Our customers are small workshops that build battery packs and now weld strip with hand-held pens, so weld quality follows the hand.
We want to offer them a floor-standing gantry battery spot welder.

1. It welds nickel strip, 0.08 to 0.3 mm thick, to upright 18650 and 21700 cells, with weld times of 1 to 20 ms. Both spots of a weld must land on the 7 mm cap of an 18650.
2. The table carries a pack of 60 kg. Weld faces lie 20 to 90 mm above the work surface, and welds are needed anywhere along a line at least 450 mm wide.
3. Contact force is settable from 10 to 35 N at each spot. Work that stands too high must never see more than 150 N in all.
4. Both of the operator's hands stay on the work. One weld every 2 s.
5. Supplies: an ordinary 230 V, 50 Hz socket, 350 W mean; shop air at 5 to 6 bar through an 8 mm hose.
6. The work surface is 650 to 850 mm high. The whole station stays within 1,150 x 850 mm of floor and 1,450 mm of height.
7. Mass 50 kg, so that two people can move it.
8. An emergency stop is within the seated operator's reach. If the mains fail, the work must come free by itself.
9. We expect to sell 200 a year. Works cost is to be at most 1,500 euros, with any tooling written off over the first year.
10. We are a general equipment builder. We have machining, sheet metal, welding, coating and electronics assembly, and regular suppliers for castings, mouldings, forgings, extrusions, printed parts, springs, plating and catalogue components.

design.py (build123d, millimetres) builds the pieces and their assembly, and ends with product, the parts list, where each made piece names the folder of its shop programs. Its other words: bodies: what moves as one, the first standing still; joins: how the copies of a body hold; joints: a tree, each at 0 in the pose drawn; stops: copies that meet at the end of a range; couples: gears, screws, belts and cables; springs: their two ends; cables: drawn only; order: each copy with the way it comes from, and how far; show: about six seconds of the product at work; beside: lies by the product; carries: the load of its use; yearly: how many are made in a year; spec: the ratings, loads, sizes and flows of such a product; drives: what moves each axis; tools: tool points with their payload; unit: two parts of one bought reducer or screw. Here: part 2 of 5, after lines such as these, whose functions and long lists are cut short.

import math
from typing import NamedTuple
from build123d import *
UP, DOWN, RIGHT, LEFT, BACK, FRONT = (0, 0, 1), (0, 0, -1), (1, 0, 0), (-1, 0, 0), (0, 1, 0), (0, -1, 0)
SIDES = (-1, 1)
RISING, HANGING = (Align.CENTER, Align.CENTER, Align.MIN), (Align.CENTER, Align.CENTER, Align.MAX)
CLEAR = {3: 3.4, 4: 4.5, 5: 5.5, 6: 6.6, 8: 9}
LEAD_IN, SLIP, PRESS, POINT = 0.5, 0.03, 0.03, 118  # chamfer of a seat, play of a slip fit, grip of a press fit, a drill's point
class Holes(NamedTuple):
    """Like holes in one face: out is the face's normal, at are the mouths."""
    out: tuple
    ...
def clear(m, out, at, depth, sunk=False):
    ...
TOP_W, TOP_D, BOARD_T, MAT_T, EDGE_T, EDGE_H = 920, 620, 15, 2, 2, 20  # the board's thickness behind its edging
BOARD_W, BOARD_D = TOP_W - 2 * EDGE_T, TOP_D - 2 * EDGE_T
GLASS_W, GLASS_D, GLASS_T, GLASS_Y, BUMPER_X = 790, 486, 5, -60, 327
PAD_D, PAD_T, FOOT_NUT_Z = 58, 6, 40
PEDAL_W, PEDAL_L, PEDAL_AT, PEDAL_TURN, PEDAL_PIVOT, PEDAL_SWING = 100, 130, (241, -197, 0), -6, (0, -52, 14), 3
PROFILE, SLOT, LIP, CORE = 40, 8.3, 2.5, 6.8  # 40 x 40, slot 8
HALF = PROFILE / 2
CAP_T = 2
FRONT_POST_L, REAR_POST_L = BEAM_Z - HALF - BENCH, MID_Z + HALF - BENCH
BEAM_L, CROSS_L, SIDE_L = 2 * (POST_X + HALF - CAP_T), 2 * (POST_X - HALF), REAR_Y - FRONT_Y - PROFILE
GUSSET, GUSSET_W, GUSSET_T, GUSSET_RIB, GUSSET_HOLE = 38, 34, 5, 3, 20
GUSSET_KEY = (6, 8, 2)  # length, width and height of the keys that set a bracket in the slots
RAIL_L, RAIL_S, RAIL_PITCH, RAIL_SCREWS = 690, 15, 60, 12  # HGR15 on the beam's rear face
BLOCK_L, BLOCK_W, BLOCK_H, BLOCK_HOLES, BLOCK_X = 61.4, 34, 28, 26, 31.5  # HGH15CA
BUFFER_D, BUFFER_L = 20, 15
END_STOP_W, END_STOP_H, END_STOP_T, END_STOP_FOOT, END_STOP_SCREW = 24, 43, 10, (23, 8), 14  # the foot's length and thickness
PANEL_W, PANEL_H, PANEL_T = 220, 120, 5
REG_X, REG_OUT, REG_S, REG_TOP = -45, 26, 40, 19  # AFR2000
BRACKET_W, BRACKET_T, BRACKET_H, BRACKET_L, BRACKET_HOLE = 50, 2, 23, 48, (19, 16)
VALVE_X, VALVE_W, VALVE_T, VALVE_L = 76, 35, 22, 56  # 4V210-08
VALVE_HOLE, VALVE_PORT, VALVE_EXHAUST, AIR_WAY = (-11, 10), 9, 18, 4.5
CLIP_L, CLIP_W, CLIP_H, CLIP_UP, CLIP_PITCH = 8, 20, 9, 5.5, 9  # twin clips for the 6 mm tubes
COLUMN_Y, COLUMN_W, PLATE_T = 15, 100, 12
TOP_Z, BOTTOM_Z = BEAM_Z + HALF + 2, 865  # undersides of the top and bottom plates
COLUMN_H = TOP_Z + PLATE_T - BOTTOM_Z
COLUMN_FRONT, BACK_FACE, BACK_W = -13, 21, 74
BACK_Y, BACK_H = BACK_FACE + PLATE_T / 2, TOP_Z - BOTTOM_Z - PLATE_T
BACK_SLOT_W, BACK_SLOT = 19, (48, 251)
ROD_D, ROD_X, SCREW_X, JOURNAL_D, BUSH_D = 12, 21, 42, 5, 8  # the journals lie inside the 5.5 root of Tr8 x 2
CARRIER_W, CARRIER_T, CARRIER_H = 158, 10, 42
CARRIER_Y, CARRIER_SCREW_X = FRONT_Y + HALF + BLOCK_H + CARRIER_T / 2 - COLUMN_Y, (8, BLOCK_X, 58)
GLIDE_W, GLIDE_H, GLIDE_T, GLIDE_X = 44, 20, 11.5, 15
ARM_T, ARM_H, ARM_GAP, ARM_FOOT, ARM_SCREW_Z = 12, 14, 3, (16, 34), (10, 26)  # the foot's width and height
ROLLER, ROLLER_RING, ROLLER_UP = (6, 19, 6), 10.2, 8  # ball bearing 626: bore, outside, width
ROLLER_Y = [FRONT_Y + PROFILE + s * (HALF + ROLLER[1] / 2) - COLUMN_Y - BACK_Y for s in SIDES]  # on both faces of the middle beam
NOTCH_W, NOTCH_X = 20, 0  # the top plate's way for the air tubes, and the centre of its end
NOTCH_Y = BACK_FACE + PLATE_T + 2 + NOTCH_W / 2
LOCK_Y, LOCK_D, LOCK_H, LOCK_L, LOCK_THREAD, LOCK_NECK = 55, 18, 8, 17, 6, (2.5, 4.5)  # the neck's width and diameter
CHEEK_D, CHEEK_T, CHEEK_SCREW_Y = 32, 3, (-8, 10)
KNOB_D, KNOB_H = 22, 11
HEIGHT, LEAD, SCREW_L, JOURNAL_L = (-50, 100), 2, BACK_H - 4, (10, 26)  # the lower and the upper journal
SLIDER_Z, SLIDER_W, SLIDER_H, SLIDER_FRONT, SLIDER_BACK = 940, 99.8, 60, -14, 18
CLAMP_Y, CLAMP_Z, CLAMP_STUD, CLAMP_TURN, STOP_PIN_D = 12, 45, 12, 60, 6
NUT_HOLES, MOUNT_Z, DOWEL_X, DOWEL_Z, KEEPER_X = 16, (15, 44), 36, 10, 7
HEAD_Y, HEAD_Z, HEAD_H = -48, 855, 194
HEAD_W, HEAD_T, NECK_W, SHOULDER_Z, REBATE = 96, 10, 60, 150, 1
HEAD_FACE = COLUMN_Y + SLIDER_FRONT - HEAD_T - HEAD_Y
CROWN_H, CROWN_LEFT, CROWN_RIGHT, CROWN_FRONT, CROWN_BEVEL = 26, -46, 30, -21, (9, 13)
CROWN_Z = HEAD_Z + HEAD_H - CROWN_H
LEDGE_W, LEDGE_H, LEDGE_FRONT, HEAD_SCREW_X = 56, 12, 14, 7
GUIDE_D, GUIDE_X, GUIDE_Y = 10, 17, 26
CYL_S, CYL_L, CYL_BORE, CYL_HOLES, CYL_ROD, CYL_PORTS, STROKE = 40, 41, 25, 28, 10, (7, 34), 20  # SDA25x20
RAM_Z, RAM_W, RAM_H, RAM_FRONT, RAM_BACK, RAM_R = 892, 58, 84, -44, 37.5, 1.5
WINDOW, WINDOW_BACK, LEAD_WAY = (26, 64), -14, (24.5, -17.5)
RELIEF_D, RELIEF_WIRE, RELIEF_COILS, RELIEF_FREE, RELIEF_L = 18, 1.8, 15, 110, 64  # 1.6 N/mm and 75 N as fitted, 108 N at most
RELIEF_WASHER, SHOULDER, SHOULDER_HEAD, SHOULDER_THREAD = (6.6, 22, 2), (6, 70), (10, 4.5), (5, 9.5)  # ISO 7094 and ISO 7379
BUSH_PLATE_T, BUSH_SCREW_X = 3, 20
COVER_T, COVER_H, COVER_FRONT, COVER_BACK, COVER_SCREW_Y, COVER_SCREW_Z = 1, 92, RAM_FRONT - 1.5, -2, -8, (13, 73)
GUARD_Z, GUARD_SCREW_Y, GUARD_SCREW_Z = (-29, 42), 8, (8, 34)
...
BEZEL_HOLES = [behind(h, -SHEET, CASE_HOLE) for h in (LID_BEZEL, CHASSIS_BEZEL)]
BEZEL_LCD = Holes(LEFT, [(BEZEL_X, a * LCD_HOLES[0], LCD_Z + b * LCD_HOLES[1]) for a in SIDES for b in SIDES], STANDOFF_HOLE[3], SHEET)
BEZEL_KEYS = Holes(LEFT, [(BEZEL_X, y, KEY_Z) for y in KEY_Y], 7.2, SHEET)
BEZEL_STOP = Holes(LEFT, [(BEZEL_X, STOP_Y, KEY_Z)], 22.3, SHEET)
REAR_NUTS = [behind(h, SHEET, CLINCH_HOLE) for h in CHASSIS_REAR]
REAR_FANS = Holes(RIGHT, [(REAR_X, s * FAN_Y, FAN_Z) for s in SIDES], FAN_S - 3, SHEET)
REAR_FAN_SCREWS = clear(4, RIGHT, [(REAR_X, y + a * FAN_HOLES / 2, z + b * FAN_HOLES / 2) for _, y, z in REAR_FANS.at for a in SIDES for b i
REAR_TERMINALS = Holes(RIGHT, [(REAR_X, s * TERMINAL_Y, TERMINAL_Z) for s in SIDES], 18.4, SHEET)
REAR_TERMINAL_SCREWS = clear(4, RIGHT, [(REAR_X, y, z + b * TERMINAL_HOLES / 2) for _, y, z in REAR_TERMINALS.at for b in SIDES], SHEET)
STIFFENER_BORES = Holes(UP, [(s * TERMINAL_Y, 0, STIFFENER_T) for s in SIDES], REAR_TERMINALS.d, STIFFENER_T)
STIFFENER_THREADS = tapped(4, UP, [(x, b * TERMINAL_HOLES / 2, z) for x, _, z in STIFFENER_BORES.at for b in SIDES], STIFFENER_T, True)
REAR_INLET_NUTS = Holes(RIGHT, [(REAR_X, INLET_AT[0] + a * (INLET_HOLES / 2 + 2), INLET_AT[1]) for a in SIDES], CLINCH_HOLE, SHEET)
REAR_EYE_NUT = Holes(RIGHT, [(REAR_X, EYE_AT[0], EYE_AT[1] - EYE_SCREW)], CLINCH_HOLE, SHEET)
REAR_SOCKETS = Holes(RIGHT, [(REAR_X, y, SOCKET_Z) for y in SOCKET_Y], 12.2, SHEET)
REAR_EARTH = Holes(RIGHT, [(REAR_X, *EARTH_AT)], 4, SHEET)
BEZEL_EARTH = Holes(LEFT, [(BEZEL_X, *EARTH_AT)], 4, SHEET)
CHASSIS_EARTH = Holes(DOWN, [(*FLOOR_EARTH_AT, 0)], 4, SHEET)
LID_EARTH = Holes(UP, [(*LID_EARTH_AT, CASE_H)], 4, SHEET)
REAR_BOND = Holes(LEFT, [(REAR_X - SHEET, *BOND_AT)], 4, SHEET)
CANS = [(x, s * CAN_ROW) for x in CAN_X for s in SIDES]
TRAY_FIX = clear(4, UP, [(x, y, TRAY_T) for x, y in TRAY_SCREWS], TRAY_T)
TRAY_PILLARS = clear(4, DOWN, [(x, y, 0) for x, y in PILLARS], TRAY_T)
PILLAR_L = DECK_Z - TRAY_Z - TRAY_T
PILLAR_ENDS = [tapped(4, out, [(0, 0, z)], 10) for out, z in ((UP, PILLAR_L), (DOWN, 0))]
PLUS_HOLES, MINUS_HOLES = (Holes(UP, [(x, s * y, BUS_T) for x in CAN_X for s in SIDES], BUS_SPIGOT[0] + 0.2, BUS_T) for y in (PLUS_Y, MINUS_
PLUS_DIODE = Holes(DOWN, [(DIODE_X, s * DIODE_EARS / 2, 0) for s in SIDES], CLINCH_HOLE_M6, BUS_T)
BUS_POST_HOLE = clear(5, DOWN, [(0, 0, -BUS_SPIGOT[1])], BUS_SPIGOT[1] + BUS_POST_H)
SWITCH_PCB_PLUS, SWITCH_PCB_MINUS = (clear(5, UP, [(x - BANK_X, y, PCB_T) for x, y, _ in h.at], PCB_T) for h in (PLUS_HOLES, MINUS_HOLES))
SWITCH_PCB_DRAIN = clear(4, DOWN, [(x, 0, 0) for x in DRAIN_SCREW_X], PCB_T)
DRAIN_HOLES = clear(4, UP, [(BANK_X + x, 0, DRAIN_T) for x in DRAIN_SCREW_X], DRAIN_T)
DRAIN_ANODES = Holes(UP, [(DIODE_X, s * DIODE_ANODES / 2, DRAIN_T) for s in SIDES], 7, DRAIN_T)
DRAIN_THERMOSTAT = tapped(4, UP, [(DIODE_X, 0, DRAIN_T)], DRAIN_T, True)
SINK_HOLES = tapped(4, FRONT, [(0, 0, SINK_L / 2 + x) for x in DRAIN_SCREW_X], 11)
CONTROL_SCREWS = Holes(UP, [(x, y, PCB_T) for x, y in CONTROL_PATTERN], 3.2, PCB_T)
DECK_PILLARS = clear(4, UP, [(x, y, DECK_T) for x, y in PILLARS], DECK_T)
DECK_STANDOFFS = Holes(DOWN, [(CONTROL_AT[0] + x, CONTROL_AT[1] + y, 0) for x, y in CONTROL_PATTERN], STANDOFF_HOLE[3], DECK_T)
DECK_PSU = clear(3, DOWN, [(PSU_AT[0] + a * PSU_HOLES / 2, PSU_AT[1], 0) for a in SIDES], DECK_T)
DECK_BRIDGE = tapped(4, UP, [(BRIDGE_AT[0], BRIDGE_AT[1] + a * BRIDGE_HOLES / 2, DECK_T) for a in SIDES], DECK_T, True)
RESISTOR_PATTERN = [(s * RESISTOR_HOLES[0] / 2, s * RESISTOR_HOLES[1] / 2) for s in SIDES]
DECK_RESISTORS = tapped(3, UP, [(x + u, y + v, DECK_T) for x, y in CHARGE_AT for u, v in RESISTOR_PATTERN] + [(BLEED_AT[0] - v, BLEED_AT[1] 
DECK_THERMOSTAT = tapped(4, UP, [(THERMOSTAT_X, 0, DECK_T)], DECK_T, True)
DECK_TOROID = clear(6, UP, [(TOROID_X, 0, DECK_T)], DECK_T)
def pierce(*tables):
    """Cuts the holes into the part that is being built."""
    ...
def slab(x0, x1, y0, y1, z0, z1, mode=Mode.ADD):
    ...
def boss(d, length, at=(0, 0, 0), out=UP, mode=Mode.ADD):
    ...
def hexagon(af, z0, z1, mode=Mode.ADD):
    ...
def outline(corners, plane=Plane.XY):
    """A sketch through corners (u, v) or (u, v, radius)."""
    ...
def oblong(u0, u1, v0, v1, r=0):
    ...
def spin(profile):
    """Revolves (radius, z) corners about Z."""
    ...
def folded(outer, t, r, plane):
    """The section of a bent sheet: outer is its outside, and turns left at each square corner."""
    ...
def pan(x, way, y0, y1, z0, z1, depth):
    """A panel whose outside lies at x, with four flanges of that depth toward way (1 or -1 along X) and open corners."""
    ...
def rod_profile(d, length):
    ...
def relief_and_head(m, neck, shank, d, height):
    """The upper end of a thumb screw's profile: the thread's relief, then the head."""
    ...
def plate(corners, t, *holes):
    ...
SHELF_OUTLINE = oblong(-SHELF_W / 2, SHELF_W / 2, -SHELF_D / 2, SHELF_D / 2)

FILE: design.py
EDGE_SECTION = oblong(-EDGE_T / 2, EDGE_T / 2, -EDGE_H / 2, EDGE_H / 2)


def make_long_edging():
    return plate(EDGE_SECTION, TOP_W, EDGE_HOLES)


def make_short_edging():
    return plate(EDGE_SECTION, BOARD_D)


def make_shelf():
    return plate(SHELF_OUTLINE, BOARD_T, SHELF_HOLES, SHELF_SUPPLY)


def make_shelf_mat():
    return plate(SHELF_OUTLINE, MAT_T, *SHELF_MAT_HOLES)


# ---------------------------------------------------------------- gantry
def profile_section():
    """Four T-slots round a core that takes M8, with a void in each corner."""
    slot = [(SLOT / 2, HALF), (SLOT / 2, HALF - LIP), (9.7, HALF - LIP), (9.7, 11.2), (5.5, 7)]
    with BuildSketch() as s:
        RectangleRounded(PROFILE, PROFILE, 2.5)
        with PolarLocations(0, 4):
            add(outline(slot + [(-u, v) for u, v in slot[::-1]]), mode=Mode.SUBTRACT)
        with GridLocations(29.8, 29.8, 2, 2):
            RectangleRounded(7.2, 7.2, 1, mode=Mode.SUBTRACT)
        Circle(CORE / 2, mode=Mode.SUBTRACT)
    return s.sketch


def profile(length, *holes):
    section = profile_section()
    with BuildPart() as p:
        extrude(section, length, dir=UP)
        pierce(*holes)
    return p.part


def make_front_post():
    return profile(FRONT_POST_L, POST_THREAD)


def make_rear_post():
    return profile(REAR_POST_L)


def make_top_beam():
    return profile(BEAM_L)


def make_cross_beam():
    return profile(CROSS_L)


def make_side_beam():
    return profile(SIDE_L)


END_STOP_OUTLINE = [(-END_STOP_FOOT[0], 0), (END_STOP_T, 0), (END_STOP_T, END_STOP_H), (0, END_STOP_H), (0, END_STOP_FOOT[1], 6), (-END_STOP_FOOT[0], END_STOP_FOOT[1])]


def make_end_stop():
    """An angle that holds a buffer in line with the carrier plate."""
    with BuildPart() as p:
        extrude(outline(END_STOP_OUTLINE), END_STOP_W / 2, both=True)
        pierce(END_STOP_HOLE, END_STOP_THREAD)
    return p.part


def make_air_panel():
    return plate(oblong(-PANEL_W / 2, PANEL_W / 2, -PANEL_H / 2, PANEL_H / 2, 2), PANEL_T, PANEL_HOLES, PANEL_BRACKET, PANEL_VALVE)


def make_regulator_bracket():
    with BuildPart() as p:
        extrude(folded([(-BRACKET_L, 0), (0, 0), (0, BRACKET_H)], BRACKET_T, BRACKET_T, Plane.YZ), BRACKET_W / 2, both=True)
        pierce(BRACKET_HOLES, Holes(DOWN, [(0, -REG_OUT, 0)], 30.5, BRACKET_T))  # neck M30 x 1.5
    return p.part


# ---------------------------------------------------------------- column
TOP_OUTLINE = oblong(-COLUMN_W / 2, COLUMN_W / 2, COLUMN_FRONT, CARRIER_Y + CARRIER_T / 2 + 1)
BOTTOM_OUTLINE = oblong(-COLUMN_W / 2, COLUMN_W / 2, COLUMN_FRONT, BACK_FACE + PLATE_T + 1)
SLIDER_OUTLINE = oblong(-SLIDER_W / 2, SLIDER_W / 2, SLIDER_FRONT, SLIDER_BACK)


NOTCH_ENDS = [(x, NOTCH_Y, 0) for x in (-COLUMN_W / 2, NOTCH_X)]


def make_top_plate():
    """At the left end of the traverse its notch passes round the air tubes, where they climb over the beam."""
    with BuildPart() as p:
        extrude(outline(TOP_OUTLINE), PLATE_T, dir=UP)
        with BuildSketch(), Locations(((NOTCH_X - COLUMN_W / 2) / 2, NOTCH_Y)):
            SlotCenterToCenter(NOTCH_X + COLUMN_W / 2, NOTCH_W)
        extrude(amount=PLATE_T, mode=Mode.SUBTRACT)
        pierce(*TOP_PLATE_HOLES)
    return p.part


def make_bottom_plate():
    return plate(BOTTOM_OUTLINE, PLATE_T, *BOTTOM_PLATE_HOLES)


def make_back_plate():
    with BuildPart() as p:
        Box(BACK_W, PLATE_T, BACK_H, align=RISING)
        with BuildSketch(Plane.XZ), Locations((0, sum(BACK_SLOT) / 2)):
            SlotOverall(BACK_SLOT[1] - BACK_SLOT[0], BACK_SLOT_W, rotation=90)
        extrude(amount=PLATE_T, both=True, mode=Mode.SUBTRACT)
        pierce(*BACK_ENDS, BACK_PAD, BACK_ARM)
    return p.part


def make_carrier_plate():
    with BuildPart() as p:
        Box(CARRIER_W, CARRIER_T, CARRIER_H, align=HANGING)
        pierce(CARRIER_BLOCKS, CARRIER_TOP)
    return p.part


def make_glide_pad():
    """It stands 0.5 clear of the top beam, and takes a knock on the column."""
    with BuildPart() as p:
        Box(GLIDE_W, GLIDE_T, GLIDE_H, align=(Align.CENTER, Align.MIN, Align.CENTER))
        pierce(PAD_HOLES)
    return p.part


ARM_END, ARM_HEEL = ROLLER_Y[1] + ROLLER[1] / 2, ARM_FOOT[0] - PLATE_T / 2
ARM_OUTLINE = [(-PLATE_T / 2, 0), (ARM_END, 0), (ARM_END, ARM_H), (ARM_HEEL, ARM_H, 8), (ARM_HEEL, ARM_FOOT[1]), (-PLATE_T / 2, ARM_FOOT[1])]


def make_roller_arm():
    """It reaches under the middle beam; its two rollers keep the head's weight and the weld force from twisting the top beam."""
    with BuildPart() as p:
        extrude(outline(ARM_OUTLINE, Plane.YZ), ARM_T / 2, both=True)
        pierce(ARM_SCREWS, ARM_AXLES)
    return p.part


def make_cheek():
    """Its slot takes the clamp stud or the stop pin, and ends the height's travel."""
    with BuildPart() as p:
        with BuildSketch():
            add(outline(oblong(COLUMN_FRONT, COLUMN_FRONT + CHEEK_D, 0, COLUMN_H, 1)))
            with Locations((CLAMP_Y, SLIDER_Z + CLAMP_Z + sum(HEIGHT) / 2 - BOTTOM_Z)):
                SlotOverall(HEIGHT[1] - HEIGHT[0] + STOP_PIN_D, CLEAR[6], rotation=90, mode=Mode.SUBTRACT)
        extrude(amount=CHEEK_T)
        pierce(CHEEK_HOLES)
    return p.part


def shaft(d, length):
    with BuildPart() as p:
        spin(rod_profile(d, length))
    return p.part


def make_column_rod():
    return shaft(ROD_D, COLUMN_H)


def make_slider():
    return plate(SLIDER_OUTLINE, SLIDER_H, *SLIDER_HOLES)


KNOB_BORE = Holes(DOWN, [(0, 0, 0)], JOURNAL_D + SLIP, KNOB_H, "ream")
LOCK_PROFILE = [(0, 0), (LOCK_NECK[1] / 2, 0), (LOCK_NECK[1] / 2, 1.25), (LOCK_THREAD / 2, 2), *relief_and_head(LOCK_THREAD, LOCK_NECK, LOCK_L, LOCK_D, LOCK_H)]


def make_height_knob():
    """Straight knurl all round."""
    with BuildPart() as p:
        spin(rod_profile(KNOB_D, KNOB_H))
        pierce(KNOB_BORE, KNOB_GRUB)
    return p.part


def make_traverse_lock():
    """A knurled M6 thumb screw whose plain tip bears on the beam."""
    with BuildPart() as p:
        spin(LOCK_PROFILE)
    return p.part


# ---------------------------------------------------------------- head
HEAD_SIDE = [(HEAD_W / 2, 0), (HEAD_W / 2, SHOULDER_Z, 2), (NECK_W / 2, SHOULDER_Z, 7), (NECK_W / 2, HEAD_H)]
HEAD_OUTLINE = HEAD_SIDE + [(-c[0], *c[1:]) for c in HEAD_SIDE[::-1]]
CROWN_OUTLINE = [(CROWN_LEFT, CROWN_FRONT), (CROWN_RIGHT - CROWN_BEVEL[0], CROWN_FRONT), (CROWN_RIGHT, CROWN_FRONT + CROWN_BEVEL[1]), (CROWN_RIGHT, HEAD_FACE + REBATE), (CROWN_LEFT, HEAD_FACE + REBATE)]
LEDGE_OUTLINE = oblong(-LEDGE_W / 2, LEDGE_W / 2, LEDGE_FRONT, HEAD_FACE + REBATE)
RAM_OUTLINE = oblong(-RAM_W / 2, RAM_W / 2, RAM_FRONT, RAM_BACK, RAM_R)
COLLAR_OUTLINE = oblong(-COLLAR_W / 2, COLLAR_W / 2, COLLAR_FRONT, COLLAR_BACK)
SHOE_OUTLINE = oblong(-SHOE_W / 2, SHOE_W / 2, SHOE_FRONT, SHOE_BACK)
INSULATOR_OUTLINE = oblong(-INSULATOR_W / 2, INSULATOR_W / 2, HOLDER_FRONT, SHOE_BACK, 1)
EAR_OUTLINE = oblong(EAR_IN - JUNCTION_X, EAR_OUT - JUNCTION_X, -EAR_H / 2, EAR_H / 2, 2)
JUNCTION_OUTLINE = oblong(-JUNCTION_W / 2, JUNCTION_W / 2, -JUNCTION_H / 2, JUNCTION_H / 2, 2)
FORCE_PROFILE = [(0, 0), (FORCE_NECK[1] / 2, 0), (FORCE_THREAD / 2, (FORCE_THREAD - FORCE_NECK[1]) / 2), *relief_and_head(FORCE_THREAD, FORCE_NECK, FORCE_SHANK, FORCE_D, FORCE_H)]
FORCE_HOLE = Holes(DOWN, [(0, 0, 0)], PLUNGER_D + 0.2, 26, through=False)
JAW_OUTLINE = [(TIP_IN, JAW_Z[1]), (TIP_IN, JAW_Z[0]), (JAW_NOSE, JAW_Z[0]), (JAW_OUT, 2), (JAW_OUT, JAW_Z[1])]
NEEDLE_PROFILE = [(0, 0), (NEEDLE_TIP / 2, 0), (NEEDLE_CONE[0] / 2, NEEDLE_CONE[1]), (NEEDLE_CONE[0] / 2, NEEDLE_L), (0, NEEDLE_L)]
FLAT_Z = (SHOE_H / 2, COLLAR_Z + COLLAR_H / 2 - SHOE_Z)


def make_head_plate():
    """A rebate at each end locates the cylinder block and the ledge."""
    with BuildPart() as p:
        extrude(outline(HEAD_OUTLINE, Plane.XZ), HEAD_T, dir=BACK)
        for z0, z1 in ((0, LEDGE_H), (HEAD_H - CROWN_H, HEAD_H)):
            slab(-HEAD_W / 2, HEAD_W / 2, 0, REBATE, z0, z1, Mode.SUBTRACT)
        pierce(*HEAD_PLATE_HOLES)
    return p.part


def make_cylinder_block():
    return plate(CROWN_OUTLINE, CROWN_H, *CROWN_HOLES)


def make_head_ledge():
    """Its stop screw ends the ram's travel before the plungers bottom, so the knobs set the force at a small needle gap too."""
    return plate(LEDGE_OUTLINE, LEDGE_H, *LEDGE_HOLES)


def make_stroke_rod():
    return shaft(GUIDE_D, HEAD_H)


def make_ram():
    """The window across its front holds the collars, springs and firing switches; the bore in its middle holds the relief spring."""
    with BuildPart() as p:
        extrude(outline(RAM_OUTLINE), RAM_H, dir=UP)
        slab(-RAM_W / 2, RAM_W / 2, RAM_FRONT, WINDOW_BACK, *WINDOW, Mode.SUBTRACT)
        pierce(*RAM_HOLES)
    return p.part


def make_relief_spring():
    """The cylinder pushes the ram through it. It takes the stroke that the down stop leaves, and holds both needles together to 130 N on work that stands too high. Greased."""
    return ring(RELIEF_D - 2 * RELIEF_WIRE, RELIEF_D, RELIEF_L)


def make_ram_cover():
    x, y = RAM_W / 2 + COVER_T, COVER_FRONT
    with BuildPart() as p:
        extrude(folded([(-x, COVER_BACK), (-x, y), (x, y), (x, COVER_BACK)], COVER_T, COVER_T, Plane.XY), COVER_H, dir=UP)
        pierce(*COVER_HOLES)
    return p.part


def make_ram_guard():
    """It laps the ledge, and keeps fingers out of the gap that the stroke closes."""
    return plate(oblong(COVER_BACK + 0.5, RAM_BACK, *GUARD_Z, 3), COVER_T, GUARD_HOLES)


def make_bush_plate():
    return plate(RAM_OUTLINE, BUSH_PLATE_T, *BUSH_PLATE_HOLES)


def make_plunger():
    """Two flats in one plane clock the shoe to the collar."""
    with BuildPart() as p:
        spin(rod_profile(PLUNGER_D, PLUNGER_L))
        for z in FLAT_Z:
            slab(-PLUNGER_D / 2, PLUNGER_D / 2, -PLUNGER_D, FLAT_DEPTH - PLUNGER_D / 2, z - FLAT_L / 2, z + FLAT_L / 2, Mode.SUBTRACT)
    return p.part


def make_plunger_collar():
    """Its tail slides on the window's back wall, so the plunger can't turn."""
    return plate(COLLAR_OUTLINE, COLLAR_H, *COLLAR_HOLES)


def make_force_spring():
    return ring(SPRING_D - 2 * SPRING_WIRE, SPRING_D, SPRING_L)


def make_force_knob():
    """Knurled; M14 x 1. Its bore guides the plunger's upper end."""
    with BuildPart() as p:
        spin(FORCE_PROFILE)
        pierce(FORCE_HOLE)
    return p.part


def make_plunger_shoe():
    with BuildPart() as p:
        extrude(outline(SHOE_OUTLINE), SHOE_H / 2, both=True)
        pierce(*SHOE_HOLES)
    return p.part


def make_insulator():
    return plate(INSULATOR_OUTLINE, INSULATOR_T, *INSULATOR_HOLES)


def holder_outline(s):
    return oblong(s * HOLDER_IN, s * HOLDER_OUT, HOLDER_FRONT, SHOE_BACK)


def make_left_holder():
    return plate(holder_outline(-1), HOLDER_H, *holder_holes(-1))


def make_right_holder():
    return plate(holder_outline(1), HOLDER_H, *holder_holes(1))


def make_needle_plate():
    """Its slots set the tips from 4.4 to 9.4 apart."""
    with BuildPart() as p:
        with BuildSketch(Plane.XZ):
            add(outline(oblong(TIP_IN, HOLDER_OUT, 0, HOLDER_H)))
            with Locations(*[(x - TIP_SHIFT / 2, HOLDER_H / 2) for x in TIP_SCREW_X]):
                SlotCenterToCenter(TIP_SHIFT, CLEAR[4], mode=Mode.SUBTRACT)
        extrude(amount=TIP_T / 2, both=True)
        pierce(needle_plate_holes(1)[1])
    return p.part


def make_needle_clamp():
    """A slit collar: its two screws close it on the needle and press it to the plate."""
    with BuildPart() as p:
        extrude(outline(JAW_OUTLINE, Plane.XZ), JAW_T / 2, both=True)
        slab(NEEDLE_X, JAW_OUT, -JAW_SLIT / 2, JAW_SLIT / 2, *JAW_Z, Mode.SUBTRACT)
        pierce(JAW_BORE, jaw_holes(1))
    return p.part


def make_clamp_liner():
    """Lies between the two clamps, so that the plungers' play can't short them."""
    return plate(oblong(-LINER_T / 2, LINER_T / 2, -JAW_T / 2, JAW_T / 2), JAW_Z[1] - JAW_Z[0])


def make_needle():
    """Its point lies beside the shank's axis, so that both tips land on the 7 mm cap of an 18650 cell."""
    with BuildPart() as p:
        spin(NEEDLE_PROFILE)
        boss(NEEDLE_D, NEEDLE_L, (NEEDLE_OFFSET, 0, 0), mode=Mode.INTERSECT)
    return p.part


def make_junction_ear():
    with BuildPart() as p:
        extrude(outline(EAR_OUTLINE, Plane.XZ), EAR_T / 2, both=True)
        pierce(*EAR_HOLES)
    return p.part


def make_junction_block():
    with BuildPart() as p:
        extrude(outline(JUNCTION_OUTLINE, Plane.XZ), JUNCTION_T, dir=FRONT)
        pierce(JUNCTION_HOLE)
    return p.part


# ---------------------------------------------------------------- supply
def make_chassis():
    with BuildPart() as p:
        extrude(folded([(-WALL_Y, CASE_LIP), (-WALL_Y, 0), (WALL_Y, 0), (WALL_Y, CASE_H - 3)], SHEET, SHEET_R, Plane.YZ), CASE_L / 2, both=True)
        pierce(CHASSIS_FRONT, CHASSIS_BACK, CHASSIS_BEZEL, CHASSIS_TRAY, CHASSIS_FEET, CHASSIS_EARTH, *CHASSIS_REAR)
    return p.part


def make_supply_cover():
    y = CASE_D / 2
    with BuildPart() as p:
        extrude(folded([(y + COATS, CASE_H - CASE_LIP), (y + COATS, CASE_H), (-y, CASE_H), (-y, 0)], SHEET, SHEET_R, Plane.YZ), CASE_L / 2, both=True)
        pierce(*LID_HOLES, LID_BEZEL, LID_EARTH)
    return p.part


def make_bezel():
    """The front panel: display, keys, switches and the air inlet"""
    with BuildPart() as p:
        pan(BEZEL_X, 1, -CASE_D / 2 - SHEET, CASE_D / 2 + COATS + SHEET + CASE_PLAY, -SHEET, CASE_H + SHEET + CASE_PLAY, BEZEL)
        with BuildSketch(Plane.YZ.offset(BEZEL_X)):
            with Locations((0, LCD_Z)):
                RectangleRounded(*LCD_WINDOW, 1)
            with Locations((ROCKER_Y, KEY_Z)):
                Rectangle(19.2, 12.9)
            with Locations((0, 100)), GridLocations(48, 12, 3, 9):
                SlotOverall(40, 4)
        extrude(amount=SHEET, mode=Mode.SUBTRACT)
        pierce(*BEZEL_HOLES, BEZEL_LCD, BEZEL_KEYS, BEZEL_STOP, BEZEL_EARTH)
    return p.part


def make_rear_panel():
    """Fans, inlet, sockets and output terminals"""
    with BuildPart() as p:
        pan(REAR_X, -1, SHEET + CASE_PLAY - WALL_Y, WALL_Y - SHEET, SHEET, CASE_H - SHEET - CASE_PLAY, FLANGE)
        with BuildSketch(Plane.YZ.offset(REAR_X)):
            with Locations(INLET_AT):
                RectangleRounded(*INLET_CUT, 1)  # IEC 60320 C14 with fuse drawer
            for h in (REAR_TERMINALS, REAR_TERMINAL_SCREWS):
                with Locations(*[at[1:] for at in h.at]):
                    SlotCenterToCenter(2 * TERMINAL_FLOAT, h.d, rotation=90)
        extrude(amount=-SHEET, mode=Mode.SUBTRACT)
        pierce(*REAR_NUTS, REAR_FANS, REAR_FAN_SCREWS, REAR_INLET_NUTS, REAR_EYE_NUT, REAR_SOCKETS, REAR_EARTH, REAR_BOND)
    return p.part

def make_terminal_stiffener():
    """Spreads the pull of the weld cables over the rear panel."""
    return plate(oblong(-STIFFENER_W / 2, STIFFENER_W / 2, -STIFFENER_H / 2, STIFFENER_H / 2, 3), STIFFENER_T, STIFFENER_BORES, STIFFENER_THREADS)


def make_capacitor_tray():
    return plate(oblong(BANK_X - TRAY_L / 2, BANK_X + TRAY_L / 2, -TRAY_D / 2, TRAY_D / 2, 3), TRAY_T, TRAY_FIX, TRAY_PILLARS, Holes(DOWN, [(x, y, 0) for x, y in CANS], CAN_COLLAR + 1.5, TRAY_T))


def make_capacitor_cushion():
    return plate(oblong(BANK_X - CUSHION_L / 2, BANK_X + CUSHION_L / 2, -CUSHION_D / 2, CUSHION_D / 2, 10), CUSHION_T, Holes(DOWN, [(x, y, 0) for x, y in CANS], CAN_STUD + 1, CUSHION_T))


def make_deck():
    return plate(oblong(*DECK_X, -DECK_D / 2, DECK_D / 2, 3), DECK_T, DECK_PILLARS, DECK_STANDOFFS, DECK_PSU, DECK_BRIDGE, DECK_RESISTORS, DECK_THERMOSTAT, DECK_TOROID)


def make_deck_pillar():
    with BuildPart() as p:
        spin(rod_profile(PILLAR_D, PILLAR_L))
        pierce(*PILLAR_ENDS)
    return p.part


BUS_X, BUS_END, BUS_TAIL = (CAN_X[0] - BUS_W / 2, CAN_X[-1] + BUS_W / 2), REAR_X - TERMINAL_IN, 12


def output_leg(x, y, z, t, r):
    """From x a bar runs on to the rear panel and bends down to its terminal; z is the height of its underside."""
    low = TERMINAL_Z - z
    extrude(folded([(BUS_END, low - BUS_TAIL), (BUS_END, t), (x, t)], t, r, Plane.XZ.offset(-y)), BUS_W / 2, both=True)
    pierce(clear(8, RIGHT, [(BUS_END, y, low)], t))


def make_plus_bus():
    inner, outer, bridge = PLUS_Y - BUS_W / 2, PLUS_Y + BUS_W / 2, DIODE_X - BUS_W / 2
    side = [(bridge, inner, 4), (BUS_X[0], inner, 2), (BUS_X[0], outer, 2), (bridge + BUS_W, outer, 8)]
    with BuildPart() as p:
        extrude(outline(side + [(x, -y, r) for x, y, r in side[::-1]]), BUS_T, dir=UP)
        output_leg(bridge, -TERMINAL_Y, BUS_Z, BUS_T, BUS_T)
        pierce(PLUS_HOLES, PLUS_DIODE)
    return p.part


def make_minus_bus():
    with BuildPart() as p:
        with BuildSketch():
            add(outline(oblong(*BUS_X, -MINUS_Y - BUS_W / 2, MINUS_Y + BUS_W / 2, 3)))
            with Locations((BANK_X, 0)), GridLocations(CAN_PITCH, 0, len(CAN_X) - 1, 1):
                RectangleRounded(*BUS_WINDOW, 5, mode=Mode.SUBTRACT)
        extrude(amount=BUS_T)
        pierce(MINUS_HOLES)
    return p.part


def make_drain_bar():
    """Its cross piece lies on the freewheel diode's anodes."""
    start, left, right = BANK_X - SINK_L / 2, DIODE_X - BUS_W / 2, DIODE_X + BUS_W / 2
    front, back = -(DIODE_ANODES + BUS_W) / 2, TERMINAL_Y + BUS_W / 2
    with BuildPart() as p:
        extrude(outline([(start, -DRAIN_W / 2, 2), (left, -DRAIN_W / 2, 3), (left, front, 4), (right, front, 4), (right, back), (left, back, 4), (left, DRAIN_W / 2, 3), (start, DRAIN_W / 2, 2)]), DRAIN_T, dir=UP)
        output_leg(DIODE_X, TERMINAL_Y, SWITCH_PCB_Z + PCB_T, DRAIN_T, DRAIN_R)
        pierce(DRAIN_HOLES, DRAIN_ANODES, DRAIN_THERMOSTAT)
    return p.part


def make_bus_post():
    """Its spigot is soldered into the bus."""
    with BuildPart() as p:
        Cylinder(BUS_POST_D / 2, BUS_POST_H, align=RISING)
        boss(*BUS_SPIGOT, out=DOWN)
        pierce(BUS_POST_HOLE)
    return p.part


SINK_SIDE = [(DRAIN_W / 2, 0), (DRAIN_W / 2, 2), (SINK_W / 2, 2), (SINK_W / 2, SINK_H), (16, SINK_H), (16, 6), (11, 6), (11, SINK_H), (9, SINK_H), (9, 6), (4, 6), (4, SINK_H)]
SINK_SECTION = SINK_SIDE + [(-u, v) for u, v in SINK_SIDE[::-1]]


def make_heat_sink():
    return plate(SINK_SECTION, SINK_L, SINK_HOLES)


def make_switch_board():
    return plate(oblong(*SWITCH_PCB[:2], -SWITCH_PCB[2], SWITCH_PCB[2]), PCB_T, SWITCH_PCB_PLUS, SWITCH_PCB_MINUS, SWITCH_PCB_DRAIN)


def make_control_board():
    return plate(oblong(-CONTROL_L / 2, CONTROL_L / 2, -CONTROL_D / 2, CONTROL_D / 2), PCB_T, CONTROL_SCREWS)


# ---------------------------------------------------------------- standard parts
def ring(bore, d, length):
    with BuildPart() as p:
        Cylinder(d / 2, length, align=RISING)
        Cylinder(bore / 2, length, align=RISING, mode=Mode.SUBTRACT)
    return p.part


def make_screw(standard, m, length):
    """Head diameter, head height and key size by standard."""
    d, k, key = {"ISO4762": {3: (5.5, 3, 2.5), 4: (7, 4, 3), 5: (8.5, 5, 4), 6: (10, 6, 5), 8: (13, 8, 6)},
                 "ISO7380": {3: (5.7, 1.65, 2), 4: (7.6, 2.2, 2.5), 6: (10.5, 3.3, 4), 8: (14, 4.4, 5)}, "UNC": {6.35: (9.5, 6.35, 4.76)},
                 "ISO4017": {6: (10, 4, 0), 8: (13, 5.3, 0)}, "TAPPING": {2.9: (5.5, 2.4, 1.5), 4.2: (8, 3.5, 2.5)}}[standard][m]
    shank = [(0, -length), (0.38 * m, -length), (m / 2, -length + 0.12 * m), (m / 2, 0)]
    with BuildPart() as p:
        if standard == "ISO4017":
            spin(shank + [(0, 0)])
            hexagon(d, 0, k)
        else:
            crown = [(d / 2, 0.9 * k), (0.45 * d, k)] if standard in ("ISO4762", "UNC") else [(d / 2, 0.15 * k), (0.42 * d, 0.55 * k), (0.25 * d, k)]
            spin([*shank, (d / 2, 0), *crown, (0, k)])
            hexagon(key, 0.45 * k, k, Mode.SUBTRACT)
    return p.part


def make_shoulder_screw():
    with BuildPart() as p:
        boss(*SHOULDER_HEAD)
        boss(*SHOULDER, out=DOWN)
        boss(*SHOULDER_THREAD, (0, 0, -SHOULDER[1]), DOWN)
        hexagon(3, SHOULDER_HEAD[1] - 2.5, SHOULDER_HEAD[1], Mode.SUBTRACT)
    return p.part


def make_grub(m, length):
    with BuildPart() as p:
        spin([(0, -length), (0.38 * m, -length), (m / 2, -length + 0.12 * m), (m / 2, 0), (0, 0)])
        hexagon(m / 2, -0.4 * length, 0, Mode.SUBTRACT)
    return p.part


def make_nut(m, af, height, insert=0):
    """A lock nut has its nylon insert on top."""
    with BuildPart() as p:
        hexagon(af, 0, height)
        if insert:
            boss(0.85 * af, height + insert)
        boss(m, height + insert, mode=Mode.SUBTRACT)
    return p.part


def make_collar_nut():
    """Its collar stands in the tray's hole."""
    with BuildPart() as p:
        hexagon(22, 0, 8)
        boss(CAN_COLLAR, TRAY_T, out=DOWN)
        boss(CAN_STUD, 8 + TRAY_T, (0, 0, -TRAY_T), mode=Mode.SUBTRACT)
    return p.part


def make_pin(d, length):
    with BuildPart() as p:
        spin([(0, 0), (0.4 * d, 0), (d / 2, d / 10), (d / 2, length - d / 10), (0.4 * d, length), (0, length)])
    return p.part


def make_flanged(bore, flange, t, d, length):
    """A bush or clinch nut: the flange on z = 0, the sleeve below it."""
    with BuildPart() as p:
        spin([(bore / 2, -length), (d / 2, -length), (d / 2, 0), (flange / 2, 0), (flange / 2, t), (bore / 2, t)])
    return p.part


def make_rubber_foot(d, height):
    with BuildPart() as p:
        Cone(0.42 * d, d / 2, height, align=HANGING)
    return p.part


def make_bobbin():
    """A rubber foot with an M6 stud above z = 0 and a thread in its sole."""
    with BuildPart() as p:
        spin([(0, 10), (3, 10), (3, 0), (SUPPLY_FOOT_D / 2, 0), (SUPPLY_FOOT_D / 2, -SUPPLY_FOOT_H), (3, -SUPPLY_FOOT_H), (3, 10 - SUPPLY_FOOT_H), (0, 10 - SUPPLY_FOOT_H)])
    return p.part


def make_ball_bushing(size):
    return ring(size[0] + 0.04, *size[1:])


def make_t_nut(m):
    """For slot 8; z = 0 is the profile's face, and X runs along the slot. Its sprung ball bears on the slot's floor, so it stays where it is put."""
    with BuildPart() as p:
        slab(-8, 8, -8, 8, -LIP - 5, -LIP)
        slab(-8, 8, -3.8, 3.8, -LIP, -0.7)
        boss(3, 5.5, (6, 0, -LIP - 5), DOWN)
        boss(m, 8, out=DOWN, mode=Mode.SUBTRACT)
    return p.part


def make_gusset(keys=2):
    """A leg that lies across a slot has its key broken off."""
    length, width, height = GUSSET_KEY
    with BuildPart() as p:
        extrude(outline([(0, 0), (GUSSET, 0), (GUSSET, GUSSET_T), (GUSSET_T, GUSSET), (0, GUSSET)], Plane.XZ), GUSSET_W / 2, both=True)
        slab(GUSSET_T, GUSSET, GUSSET_RIB - GUSSET_W / 2, GUSSET_W / 2 - GUSSET_RIB, GUSSET_T, GUSSET, Mode.SUBTRACT)
        slab(GUSSET - length, GUSSET, -width / 2, width / 2, -height, 0)
        if keys == 2:
            slab(-height, 0, -width / 2, width / 2, GUSSET - length, GUSSET)
        pierce(*GUSSET_HOLES)
    return p.part


GUSSET_HOLES = [clear(8, UP, [(GUSSET_HOLE, 0, GUSSET_T)], GUSSET_T), clear(8, RIGHT, [(GUSSET_T, 0, GUSSET_HOLE)], GUSSET_T)]


def make_end_cap():
    with BuildPart() as p:
        extrude(outline(oblong(-HALF, HALF, -HALF, HALF, 2.5)), CAP_T, dir=UP)
        boss(CORE + 0.08, 8, out=DOWN)
    return p.part


def make_levelling_foot():
    with BuildPart() as p:
        spin([(0, PAD_T), (PAD_D / 2, PAD_T), (PAD_D / 2, 13, 3), (19, 22, 10), (10, 31), (5, 31), (5, 130), (0, 130)])
        hexagon(16, 31, FOOT_NUT_Z)
    return p.part


def make_foot_pad():
    with BuildPart() as p:
        spin([(0, 0), (PAD_D / 2 - 1, 0, 2), (PAD_D / 2 - 1, PAD_T), (0, PAD_T)])
    return p.part


def make_work_plate():
    return plate(oblong(-GLASS_W / 2, GLASS_W / 2, -GLASS_D / 2, GLASS_D / 2, 3), GLASS_T)


def make_pedal_base():
    x, y = PEDAL_W / 2 - 3, PEDAL_L / 2 - 3
    with BuildPart() as p:
        extrude(outline(oblong(-x, x, -y, y, 10)), 19, dir=UP)
        boss(4, PEDAL_W, (-PEDAL_W / 2, *PEDAL_PIVOT[1:]), RIGHT)
        boss(9, 10, (0, y, 6), BACK)
    return p.part


def make_pedal_treadle():
    """A ribbed pan over the base, hinged at the heel."""
    x, y, rise = PEDAL_W / 2, PEDAL_L / 2, math.tan(math.radians(PEDAL_SWING))
    heel = 22 + (-y - PEDAL_PIVOT[1]) * rise
    roof = Plane(origin=(0, -y, heel), x_dir=RIGHT, z_dir=(0, -rise, 1))
    with BuildPart() as p:
        extrude(outline(oblong(-x, x, 0, 2 * y, 12), roof), 2)
        fillet(p.faces().sort_by(Axis(roof.origin, roof.z_dir))[-1].edges(), 1.5)
        extrude(outline(oblong(-x, x, 0, 2 * y, 12), roof), -5)
        extrude(outline(oblong(1.5 - x, x - 1.5, 1.5, 2 * y - 1.5, 10.5), roof), -5, mode=Mode.SUBTRACT)
        for s in SIDES:
            slab(s * (x - 1.5), s * x, PEDAL_PIVOT[1] - 1, PEDAL_PIVOT[1] + 12, PEDAL_PIVOT[2] - 4, heel)
            boss(11, 1.5, (s * (x - 1.5), *PEDAL_PIVOT[1:]), (s, 0, 0))
        boss(4.2, PEDAL_W, (-x, *PEDAL_PIVOT[1:]), RIGHT, Mode.SUBTRACT)
        with BuildSketch(roof.offset(2)), Locations((0, y)), GridLocations(6, 0, 14, 1):
            Rectangle(3, PEDAL_L - 20)
        extrude(amount=1)
    return p.part


RAIL_HOLES = Holes(UP, [((k - (RAIL_SCREWS - 1) / 2) * RAIL_PITCH, 0, RAIL_S) for k in range(RAIL_SCREWS)], CLEAR[4], RAIL_S, cbore=(7.5, 5.3))
BLOCK_THREADS = Holes(UP, [(a * BLOCK_HOLES / 2, b * BLOCK_HOLES / 2, BLOCK_H) for a in SIDES for b in SIDES], 4, 5, "flat", False)


def rail_section(play):
    half = [(RAIL_S / 2 + play, 0), (RAIL_S / 2 + play, 6), (RAIL_S / 2 - 2 + play, 8), (RAIL_S / 2 - 2 + play, 10), (RAIL_S / 2 + play, 12), (RAIL_S / 2 + play, RAIL_S + play)]
    return outline(half + [(-u, v) for u, v in half[::-1]], Plane.YZ)


def make_rail():
    with BuildPart() as p:
        extrude(rail_section(0), RAIL_L / 2, both=True)
        pierce(RAIL_HOLES)
    return p.part


def make_rail_block():
    with BuildPart() as p:
        slab(-BLOCK_L / 2, BLOCK_L / 2, -BLOCK_W / 2, BLOCK_W / 2, 4.3, BLOCK_H - 1)
        slab(-19.7, 19.7, -BLOCK_W / 2, BLOCK_W / 2, 4.3, BLOCK_H)
        extrude(rail_section(0.05), BLOCK_L, both=True, mode=Mode.SUBTRACT)
        pierce(BLOCK_THREADS)
    return p.part


def make_buffer():
    with BuildPart() as p:
        boss(BUFFER_D, BUFFER_L)
        boss(6, 10, out=DOWN)
    return p.part


def make_lead_screw():
    """Tr8 x 2, with a journal at each end and a flat for the knob; z = 0 is its lower shoulder."""
    flat = SCREW_L + JOURNAL_L[1] - KNOB_H / 2
    with BuildPart() as p:
        boss(8, SCREW_L)
        boss(JOURNAL_D, SCREW_L + sum(JOURNAL_L), (0, 0, -JOURNAL_L[0]))
        slab(-JOURNAL_D, JOURNAL_D, JOURNAL_D / 2 - FLAT_DEPTH, JOURNAL_D, flat - FLAT_L / 2, flat + FLAT_L / 2, Mode.SUBTRACT)
    return p.part


LEAD_NUT_HOLES = clear(3, DOWN, [(0, s * NUT_HOLES / 2, -3.5) for s in SIDES], 3.5)


def make_lead_nut():
    with BuildPart() as p:
        extrude(outline(oblong(-5.2, 5.2, -11, 11, 3)), 3.5, dir=DOWN)
        boss(10.2, 11.5)
        boss(8, 15, (0, 0, -3.5), mode=Mode.SUBTRACT)
        pierce(LEAD_NUT_HOLES)
    return p.part


def make_clamp_lever():
    """M6 x 12 stud below z = 0; the handle points along X."""
    with BuildPart() as p:
        spin([(0, -CLAMP_STUD), (3, -CLAMP_STUD), (3, 0), (6, 0), (6, 10), (7, 12), (7, 27, 2), (0, 27)])
        extrude(outline([(0, 16), (46, 37, 2), (44, 44, 2), (0, 26)], Plane.XZ), 4, both=True)
    return p.part


CYL_THREADS = Holes(UP, [(x, y, CYL_L) for x, y in CYL_PATTERN], 6, 12, "flat", False)
CYL_PORT_THREADS = Holes(RIGHT, [(CYL_S / 2, 0, z) for z in CYL_PORTS], 5, 4, "flat", False)
PISTON_Z, PISTON_H, ROD_OUT = 27, 8, CROWN_Z - CYL_L - RAM_Z - RAM_H


def make_cylinder_body():
    with BuildPart() as p:
        extrude(outline(oblong(-CYL_S / 2, CYL_S / 2, -CYL_S / 2, CYL_S / 2, 4)), CYL_L, dir=UP)
        boss(CYL_BORE, STROKE + PISTON_H, (0, 0, PISTON_Z - STROKE), mode=Mode.SUBTRACT)
        boss(CYL_ROD + 0.1, PISTON_Z, mode=Mode.SUBTRACT)
        pierce(CYL_THREADS, CYL_PORT_THREADS, CYL_PORT_THREADS._replace(d=2, depth=CYL_S / 2 - 10))
    return p.part


def make_cylinder_rod():
    with BuildPart() as p:
        boss(CYL_ROD, ROD_OUT + PISTON_Z, (0, 0, -ROD_OUT))
        boss(CYL_BORE - 0.1, PISTON_H, (0, 0, PISTON_Z))
        boss(5, 10, (0, 0, -ROD_OUT), mode=Mode.SUBTRACT)
    return p.part


def make_throttle():
    """Banjo elbow: M5 below z = 0, needle on top, the tube along X."""
    with BuildPart() as p:
        spin([(1, -3.5), (2.5, -3.5), (2.5, 0), (4.5, 0), (4.5, 17), (2, 17), (2, 20), (3.5, 20), (3.5, 24), (0, 24), (0, 12), (1, 12)])
        boss(10.5, 17, (0, 0, 11), RIGHT)
        boss(6, 12, (5, 0, 11), RIGHT, Mode.SUBTRACT)
        boss(2, 6, (-1, 0, 11), RIGHT, Mode.SUBTRACT)
    return p.part


def make_push_fitting(tube):
    """G1/4 below z = 0."""
    with BuildPart() as p:
        boss(13.2, 8, out=DOWN)
        hexagon(14, 0, 6)
        boss(tube + 5, 15)
        boss(tube, 23, (0, 0, -8), mode=Mode.SUBTRACT)
    return p.part


def make_tube_clip():
    """Two tubes snap in along X."""
    with BuildPart() as p:
        Box(CLIP_L, CLIP_W, CLIP_H, align=RISING)
        for s in SIDES:
            boss(6.1, CLIP_L, (-CLIP_L / 2, s * CLIP_PITCH / 2, CLIP_UP), RIGHT, Mode.SUBTRACT)
            slab(-CLIP_L, CLIP_L, s * CLIP_PITCH / 2 - 2.5, s * CLIP_PITCH / 2 + 2.5, CLIP_UP, CLIP_H, Mode.SUBTRACT)
    return p.part


def make_silencer():
    """G1/8 below z = 0, with a throttling screw."""
    with BuildPart() as p:
        spin([(0, -6), (4.85, -6), (4.85, 0), (4.5, 4), (4.5, 17), (1.5, 17), (1.5, 28), (0, 28)])
        hexagon(12, 0, 5)
        hexagon(10, 12, 17)
    return p.part


REG_PORTS = [Holes((s, 0, 0), [(s * REG_S / 2, 0, 0)], 13.2, 9, "flat", False) for s in SIDES]
REG_GAUGE = Holes(FRONT, [(0, -REG_S / 2, 0)], 9.7, 8, "flat", False)


def make_regulator():
    with BuildPart() as p:
        extrude(outline(oblong(-REG_S / 2, REG_S / 2, -REG_S / 2, REG_S / 2, 5), Plane.XY.offset(-26)), 26 + REG_TOP, dir=UP)
        spin([(0, REG_TOP), (15, REG_TOP), (15, REG_TOP + 12), (13, REG_TOP + 13), (13, 63, 2), (0, 63)])
        with Locations((0, 0, REG_TOP + 16)), PolarLocations(13.4, 16):
            Cylinder(1.2, 30, align=RISING, mode=Mode.SUBTRACT)
        pierce(*REG_PORTS, REG_GAUGE, REG_PORTS[0]._replace(d=AIR_WAY, depth=REG_S), REG_GAUGE._replace(d=2, depth=REG_S / 2))  # passages
    return p.part


def make_filter_collar():
    with BuildPart() as p:
        spin([(0, -26), (12, -26), (12, -45), (13.5, -45), (13.5, -49), (0, -49)])
    return p.part


def make_filter_bowl():
    with BuildPart() as p:
        spin([(0, -49), (11.5, -49), (11.5, -78, 6), (3.5, -78), (3.5, -86), (2.5, -86), (2.5, -93), (0, -93)])
    return p.part


def make_panel_nut():
    with BuildPart() as p:
        Cylinder(21, 9, align=RISING)
        Cylinder(15, 9, align=RISING, mode=Mode.SUBTRACT)
        with PolarLocations(22, 12):
            Cylinder(2.5, 9, align=RISING, mode=Mode.SUBTRACT)
    return p.part


def make_gauge():
    """40 mm, G1/8 at the back; the pointer stands in its rim."""
    with BuildPart() as p:
        spin([(0, -7), (4.85, -7), (4.85, 0), (7, 0), (7, 5), (20, 5), (20, 24), (18, 24), (18, 20), (2, 20), (2, 23), (0, 23)])
        extrude(outline([(-1.5, -8), (1.5, -8), (0.5, 14), (-0.5, 14)], Plane.XY.offset(22)), 1, dir=UP)
    return p.part


def make_gauge_dial():
    with BuildPart() as p:
        spin([(2, 20), (18, 20), (18, 21), (2, 21)])
        with Locations((0, 0, 21)), PolarLocations(15, 11, -45, 270, endpoint=True):
            Box(4, 0.7, 0.6, mode=Mode.SUBTRACT)
    return p.part


VALVE_SCREWS = clear(4, FRONT, [(VALVE_HOLE[0], -VALVE_T / 2, s * VALVE_HOLE[1]) for s in SIDES], VALVE_T)
VALVE_IN = Holes(LEFT, [(-VALVE_W / 2, 0, 0)], 13.2, 8.5, "flat", False)
VALVE_OUT = Holes(RIGHT, [(VALVE_W / 2, 0, s * VALVE_PORT) for s in SIDES], 13.2, 8.5, "flat", False)
VALVE_VENTS = Holes(LEFT, [(-VALVE_W / 2, 0, s * VALVE_EXHAUST) for s in SIDES], 9.7, 6.5, "flat", False)


def make_valve():
    """Its passages are those of the spool at rest: the ram is held up, and the other side is vented"""
    with BuildPart() as p:
        Box(VALVE_W, VALVE_T, VALVE_L)
        pierce(VALVE_SCREWS, VALVE_IN, VALVE_OUT, VALVE_VENTS, *[h._replace(d=AIR_WAY, depth=VALVE_W / 2 + 2) for h in (VALVE_IN, VALVE_OUT, VALVE_VENTS)])
        for z in (0, -VALVE_EXHAUST):
            boss(AIR_WAY, VALVE_PORT, (0, 0, z), mode=Mode.SUBTRACT)
    return p.part


def make_valve_coil():
    """Pilot stage, coil, its nut and the plug with its gland."""
    with BuildPart() as p:
        slab(-VALVE_W / 2, VALVE_W / 2, -VALVE_T / 2, VALVE_T / 2, -50, -VALVE_L / 2)
        slab(-14, 14, -VALVE_T / 2, VALVE_T / 2, -77, -50)
        boss(15, 8, (0, 0, -77), DOWN)
        slab(14, 42, -9, 9, -79, -52)
        boss(14, 18, (35, 0, -79), DOWN)
    return p.part


SWITCH_SCREWS = clear(3, FRONT, [(a * SWITCH_HOLE[0], -SWITCH_T, SWITCH_HOLE[1]) for a in SIDES], SWITCH_T)


def make_photo_switch():
    with BuildPart() as p:
        slab(-SWITCH_W / 2, SWITCH_W / 2, -SWITCH_T, 0, 0, SWITCH_H)
        slab(-2.5, 2.5, -SWITCH_T, 0, 0, 6, Mode.SUBTRACT)
        pierce(SWITCH_SCREWS)
    return p.part


def make_lug(hole, palm, t, barrel, reach, length):
    """A tube lug: its palm lies on z = 0, and its barrel runs along X."""
    with BuildPart() as p:
        extrude(outline([(-palm / 2, -palm / 2, palm / 3), (reach + 1, -barrel / 2 + 1), (reach + 1, barrel / 2 - 1), (-palm / 2, palm / 2, palm / 3)]), t, dir=UP)
        boss(barrel, length, (reach, 0, barrel / 2), RIGHT)
        slab(reach - 1, reach + 1, 1 - barrel / 2, barrel / 2 - 1, 0, barrel / 2)
        boss(hole, t, mode=Mode.SUBTRACT)
    return p.part


def past_bend(t, reach, angle):
    """Where an angled lug's underside runs on, along X."""
    return Pos(reach, 0, 2 * t) * Rot(Y=-angle) * Pos(Z=-2 * t)


def make_angled_lug(hole, palm, t, barrel, reach, length, angle):
    """A tube lug whose palm lies on z = 0, and whose neck turns up from X."""
    side = barrel / 2 - 1
    with BuildPart() as p:
        extrude(outline([(-palm / 2, -palm / 2, palm / 3), (reach, -side), (reach, side), (-palm / 2, palm / 2, palm / 3)]), t, dir=UP)
        revolve(outline(oblong(-side, side, 0, t), Plane.YZ.offset(reach)), Axis((reach, 0, 2 * t), FRONT), angle)
        with Locations(past_bend(t, reach, angle)):
            slab(0, LUG_NECK, -side, side, 0, t)
            slab(LUG_NECK - 1, LUG_NECK + 1, -side, side, 0, barrel / 2)
            boss(barrel, length, (LUG_NECK, 0, barrel / 2), RIGHT)
        boss(hole, t, mode=Mode.SUBTRACT)
    return p.part


EYE_HOLE = clear(3, UP, [(0, -EYE_SCREW, 3)], 3)


def make_cable_eye():
    """The cable runs along X."""
    with BuildPart() as p:
        slab(-EYE_W / 2, EYE_W / 2, -EYE_SCREW - 4, 6, 0, 3)
        boss(EYE_D[1], EYE_W, (-EYE_W / 2, 0, EYE_OUT), RIGHT)
        boss(EYE_D[0], EYE_W, (-EYE_W / 2, 0, EYE_OUT), RIGHT, Mode.SUBTRACT)
        pierce(EYE_HOLE)
    return p.part


def make_round_plug(m, d, length, thread):
    """A keyed round socket with its plug in it; the thread lies below z = 0."""
    with BuildPart() as p:
        spin([(0, -thread), (m / 2, -thread), (m / 2, 0), (d / 2, 0), (d / 2, length * 0.5), (d / 2 - 1.5, length * 0.55), (d / 2 - 2.5, length), (0, length)])
    return p.part


def make_socket(name):
    """GX12 with its plug in it; a solder tag for each pole stands behind it."""
    shell = make_round_plug(12, 15, 32, 8)
    with BuildPart() as p:
        add(shell)
        with Locations((0, 0, -8)), PolarLocations(3, SOCKET_POLES[name]):
            Cylinder(0.5, 3, align=HANGING)
    return p.part


CAN_THREADS = Holes(UP, [(0, s * CAN_POLES / 2, CAN_H + CAN_POST) for s in SIDES], 5, 10, "flat", False)


def make_capacitor():
    with BuildPart() as p:
        spin([(0, -16), (CAN_STUD / 2, -16), (CAN_STUD / 2, 0), (CAN_D / 2, 0, 2), (CAN_D / 2, CAN_H, 2), (0, CAN_H)])
        for x, y, _ in CAN_THREADS.at:
            boss(13, CAN_POST, (x, y, CAN_H))
        pierce(CAN_THREADS)
    return p.part


def make_toroid():
    """Its centre is potted round the bolt's hole."""
    with BuildPart() as p:
        spin([(CLEAR[6] / 2, 0), (TOROID_D / 2, 0, 10), (TOROID_D / 2, TOROID_H, 10), (CLEAR[6] / 2, TOROID_H)])
    return p.part


def make_eared(w, length, height, holes, m):
    with BuildPart() as p:
        Box(w, holes + 10, 3, align=RISING)
        Box(w, length, height, align=RISING)
        pierce(clear(m, UP, [(0, a * holes / 2, 3) for a in SIDES], 3))
    return p.part


def make_resistor():
    """It lies along Y, with a tag at each end and an ear at two opposite corners."""
    length, t = RESISTOR_EAR
    with BuildPart() as p:
        Box(RESISTOR_S, RESISTOR_L, RESISTOR_S, align=RISING)
        for s in SIDES:
            slab(0, s * RESISTOR_W / 2, s * (RESISTOR_L / 2 - length), s * RESISTOR_L / 2, 0, t)
        boss(*RESISTOR_TAG, (0, -RESISTOR_TAG[1] / 2, RESISTOR_S / 2), BACK)
        pierce(clear(3, UP, [(x, y, t) for x, y in RESISTOR_PATTERN], t))
    return p.part


DIODE_SCREWS = Holes(UP, [(0, s * DIODE_EARS / 2, 3) for s in SIDES], 7, 3)
DIODE_THREADS = Holes(UP, [(0, s * DIODE_ANODES / 2, DIODE_H) for s in SIDES], DIODE_THREAD[0], 11, "flat", False, fine=DIODE_THREAD[1])
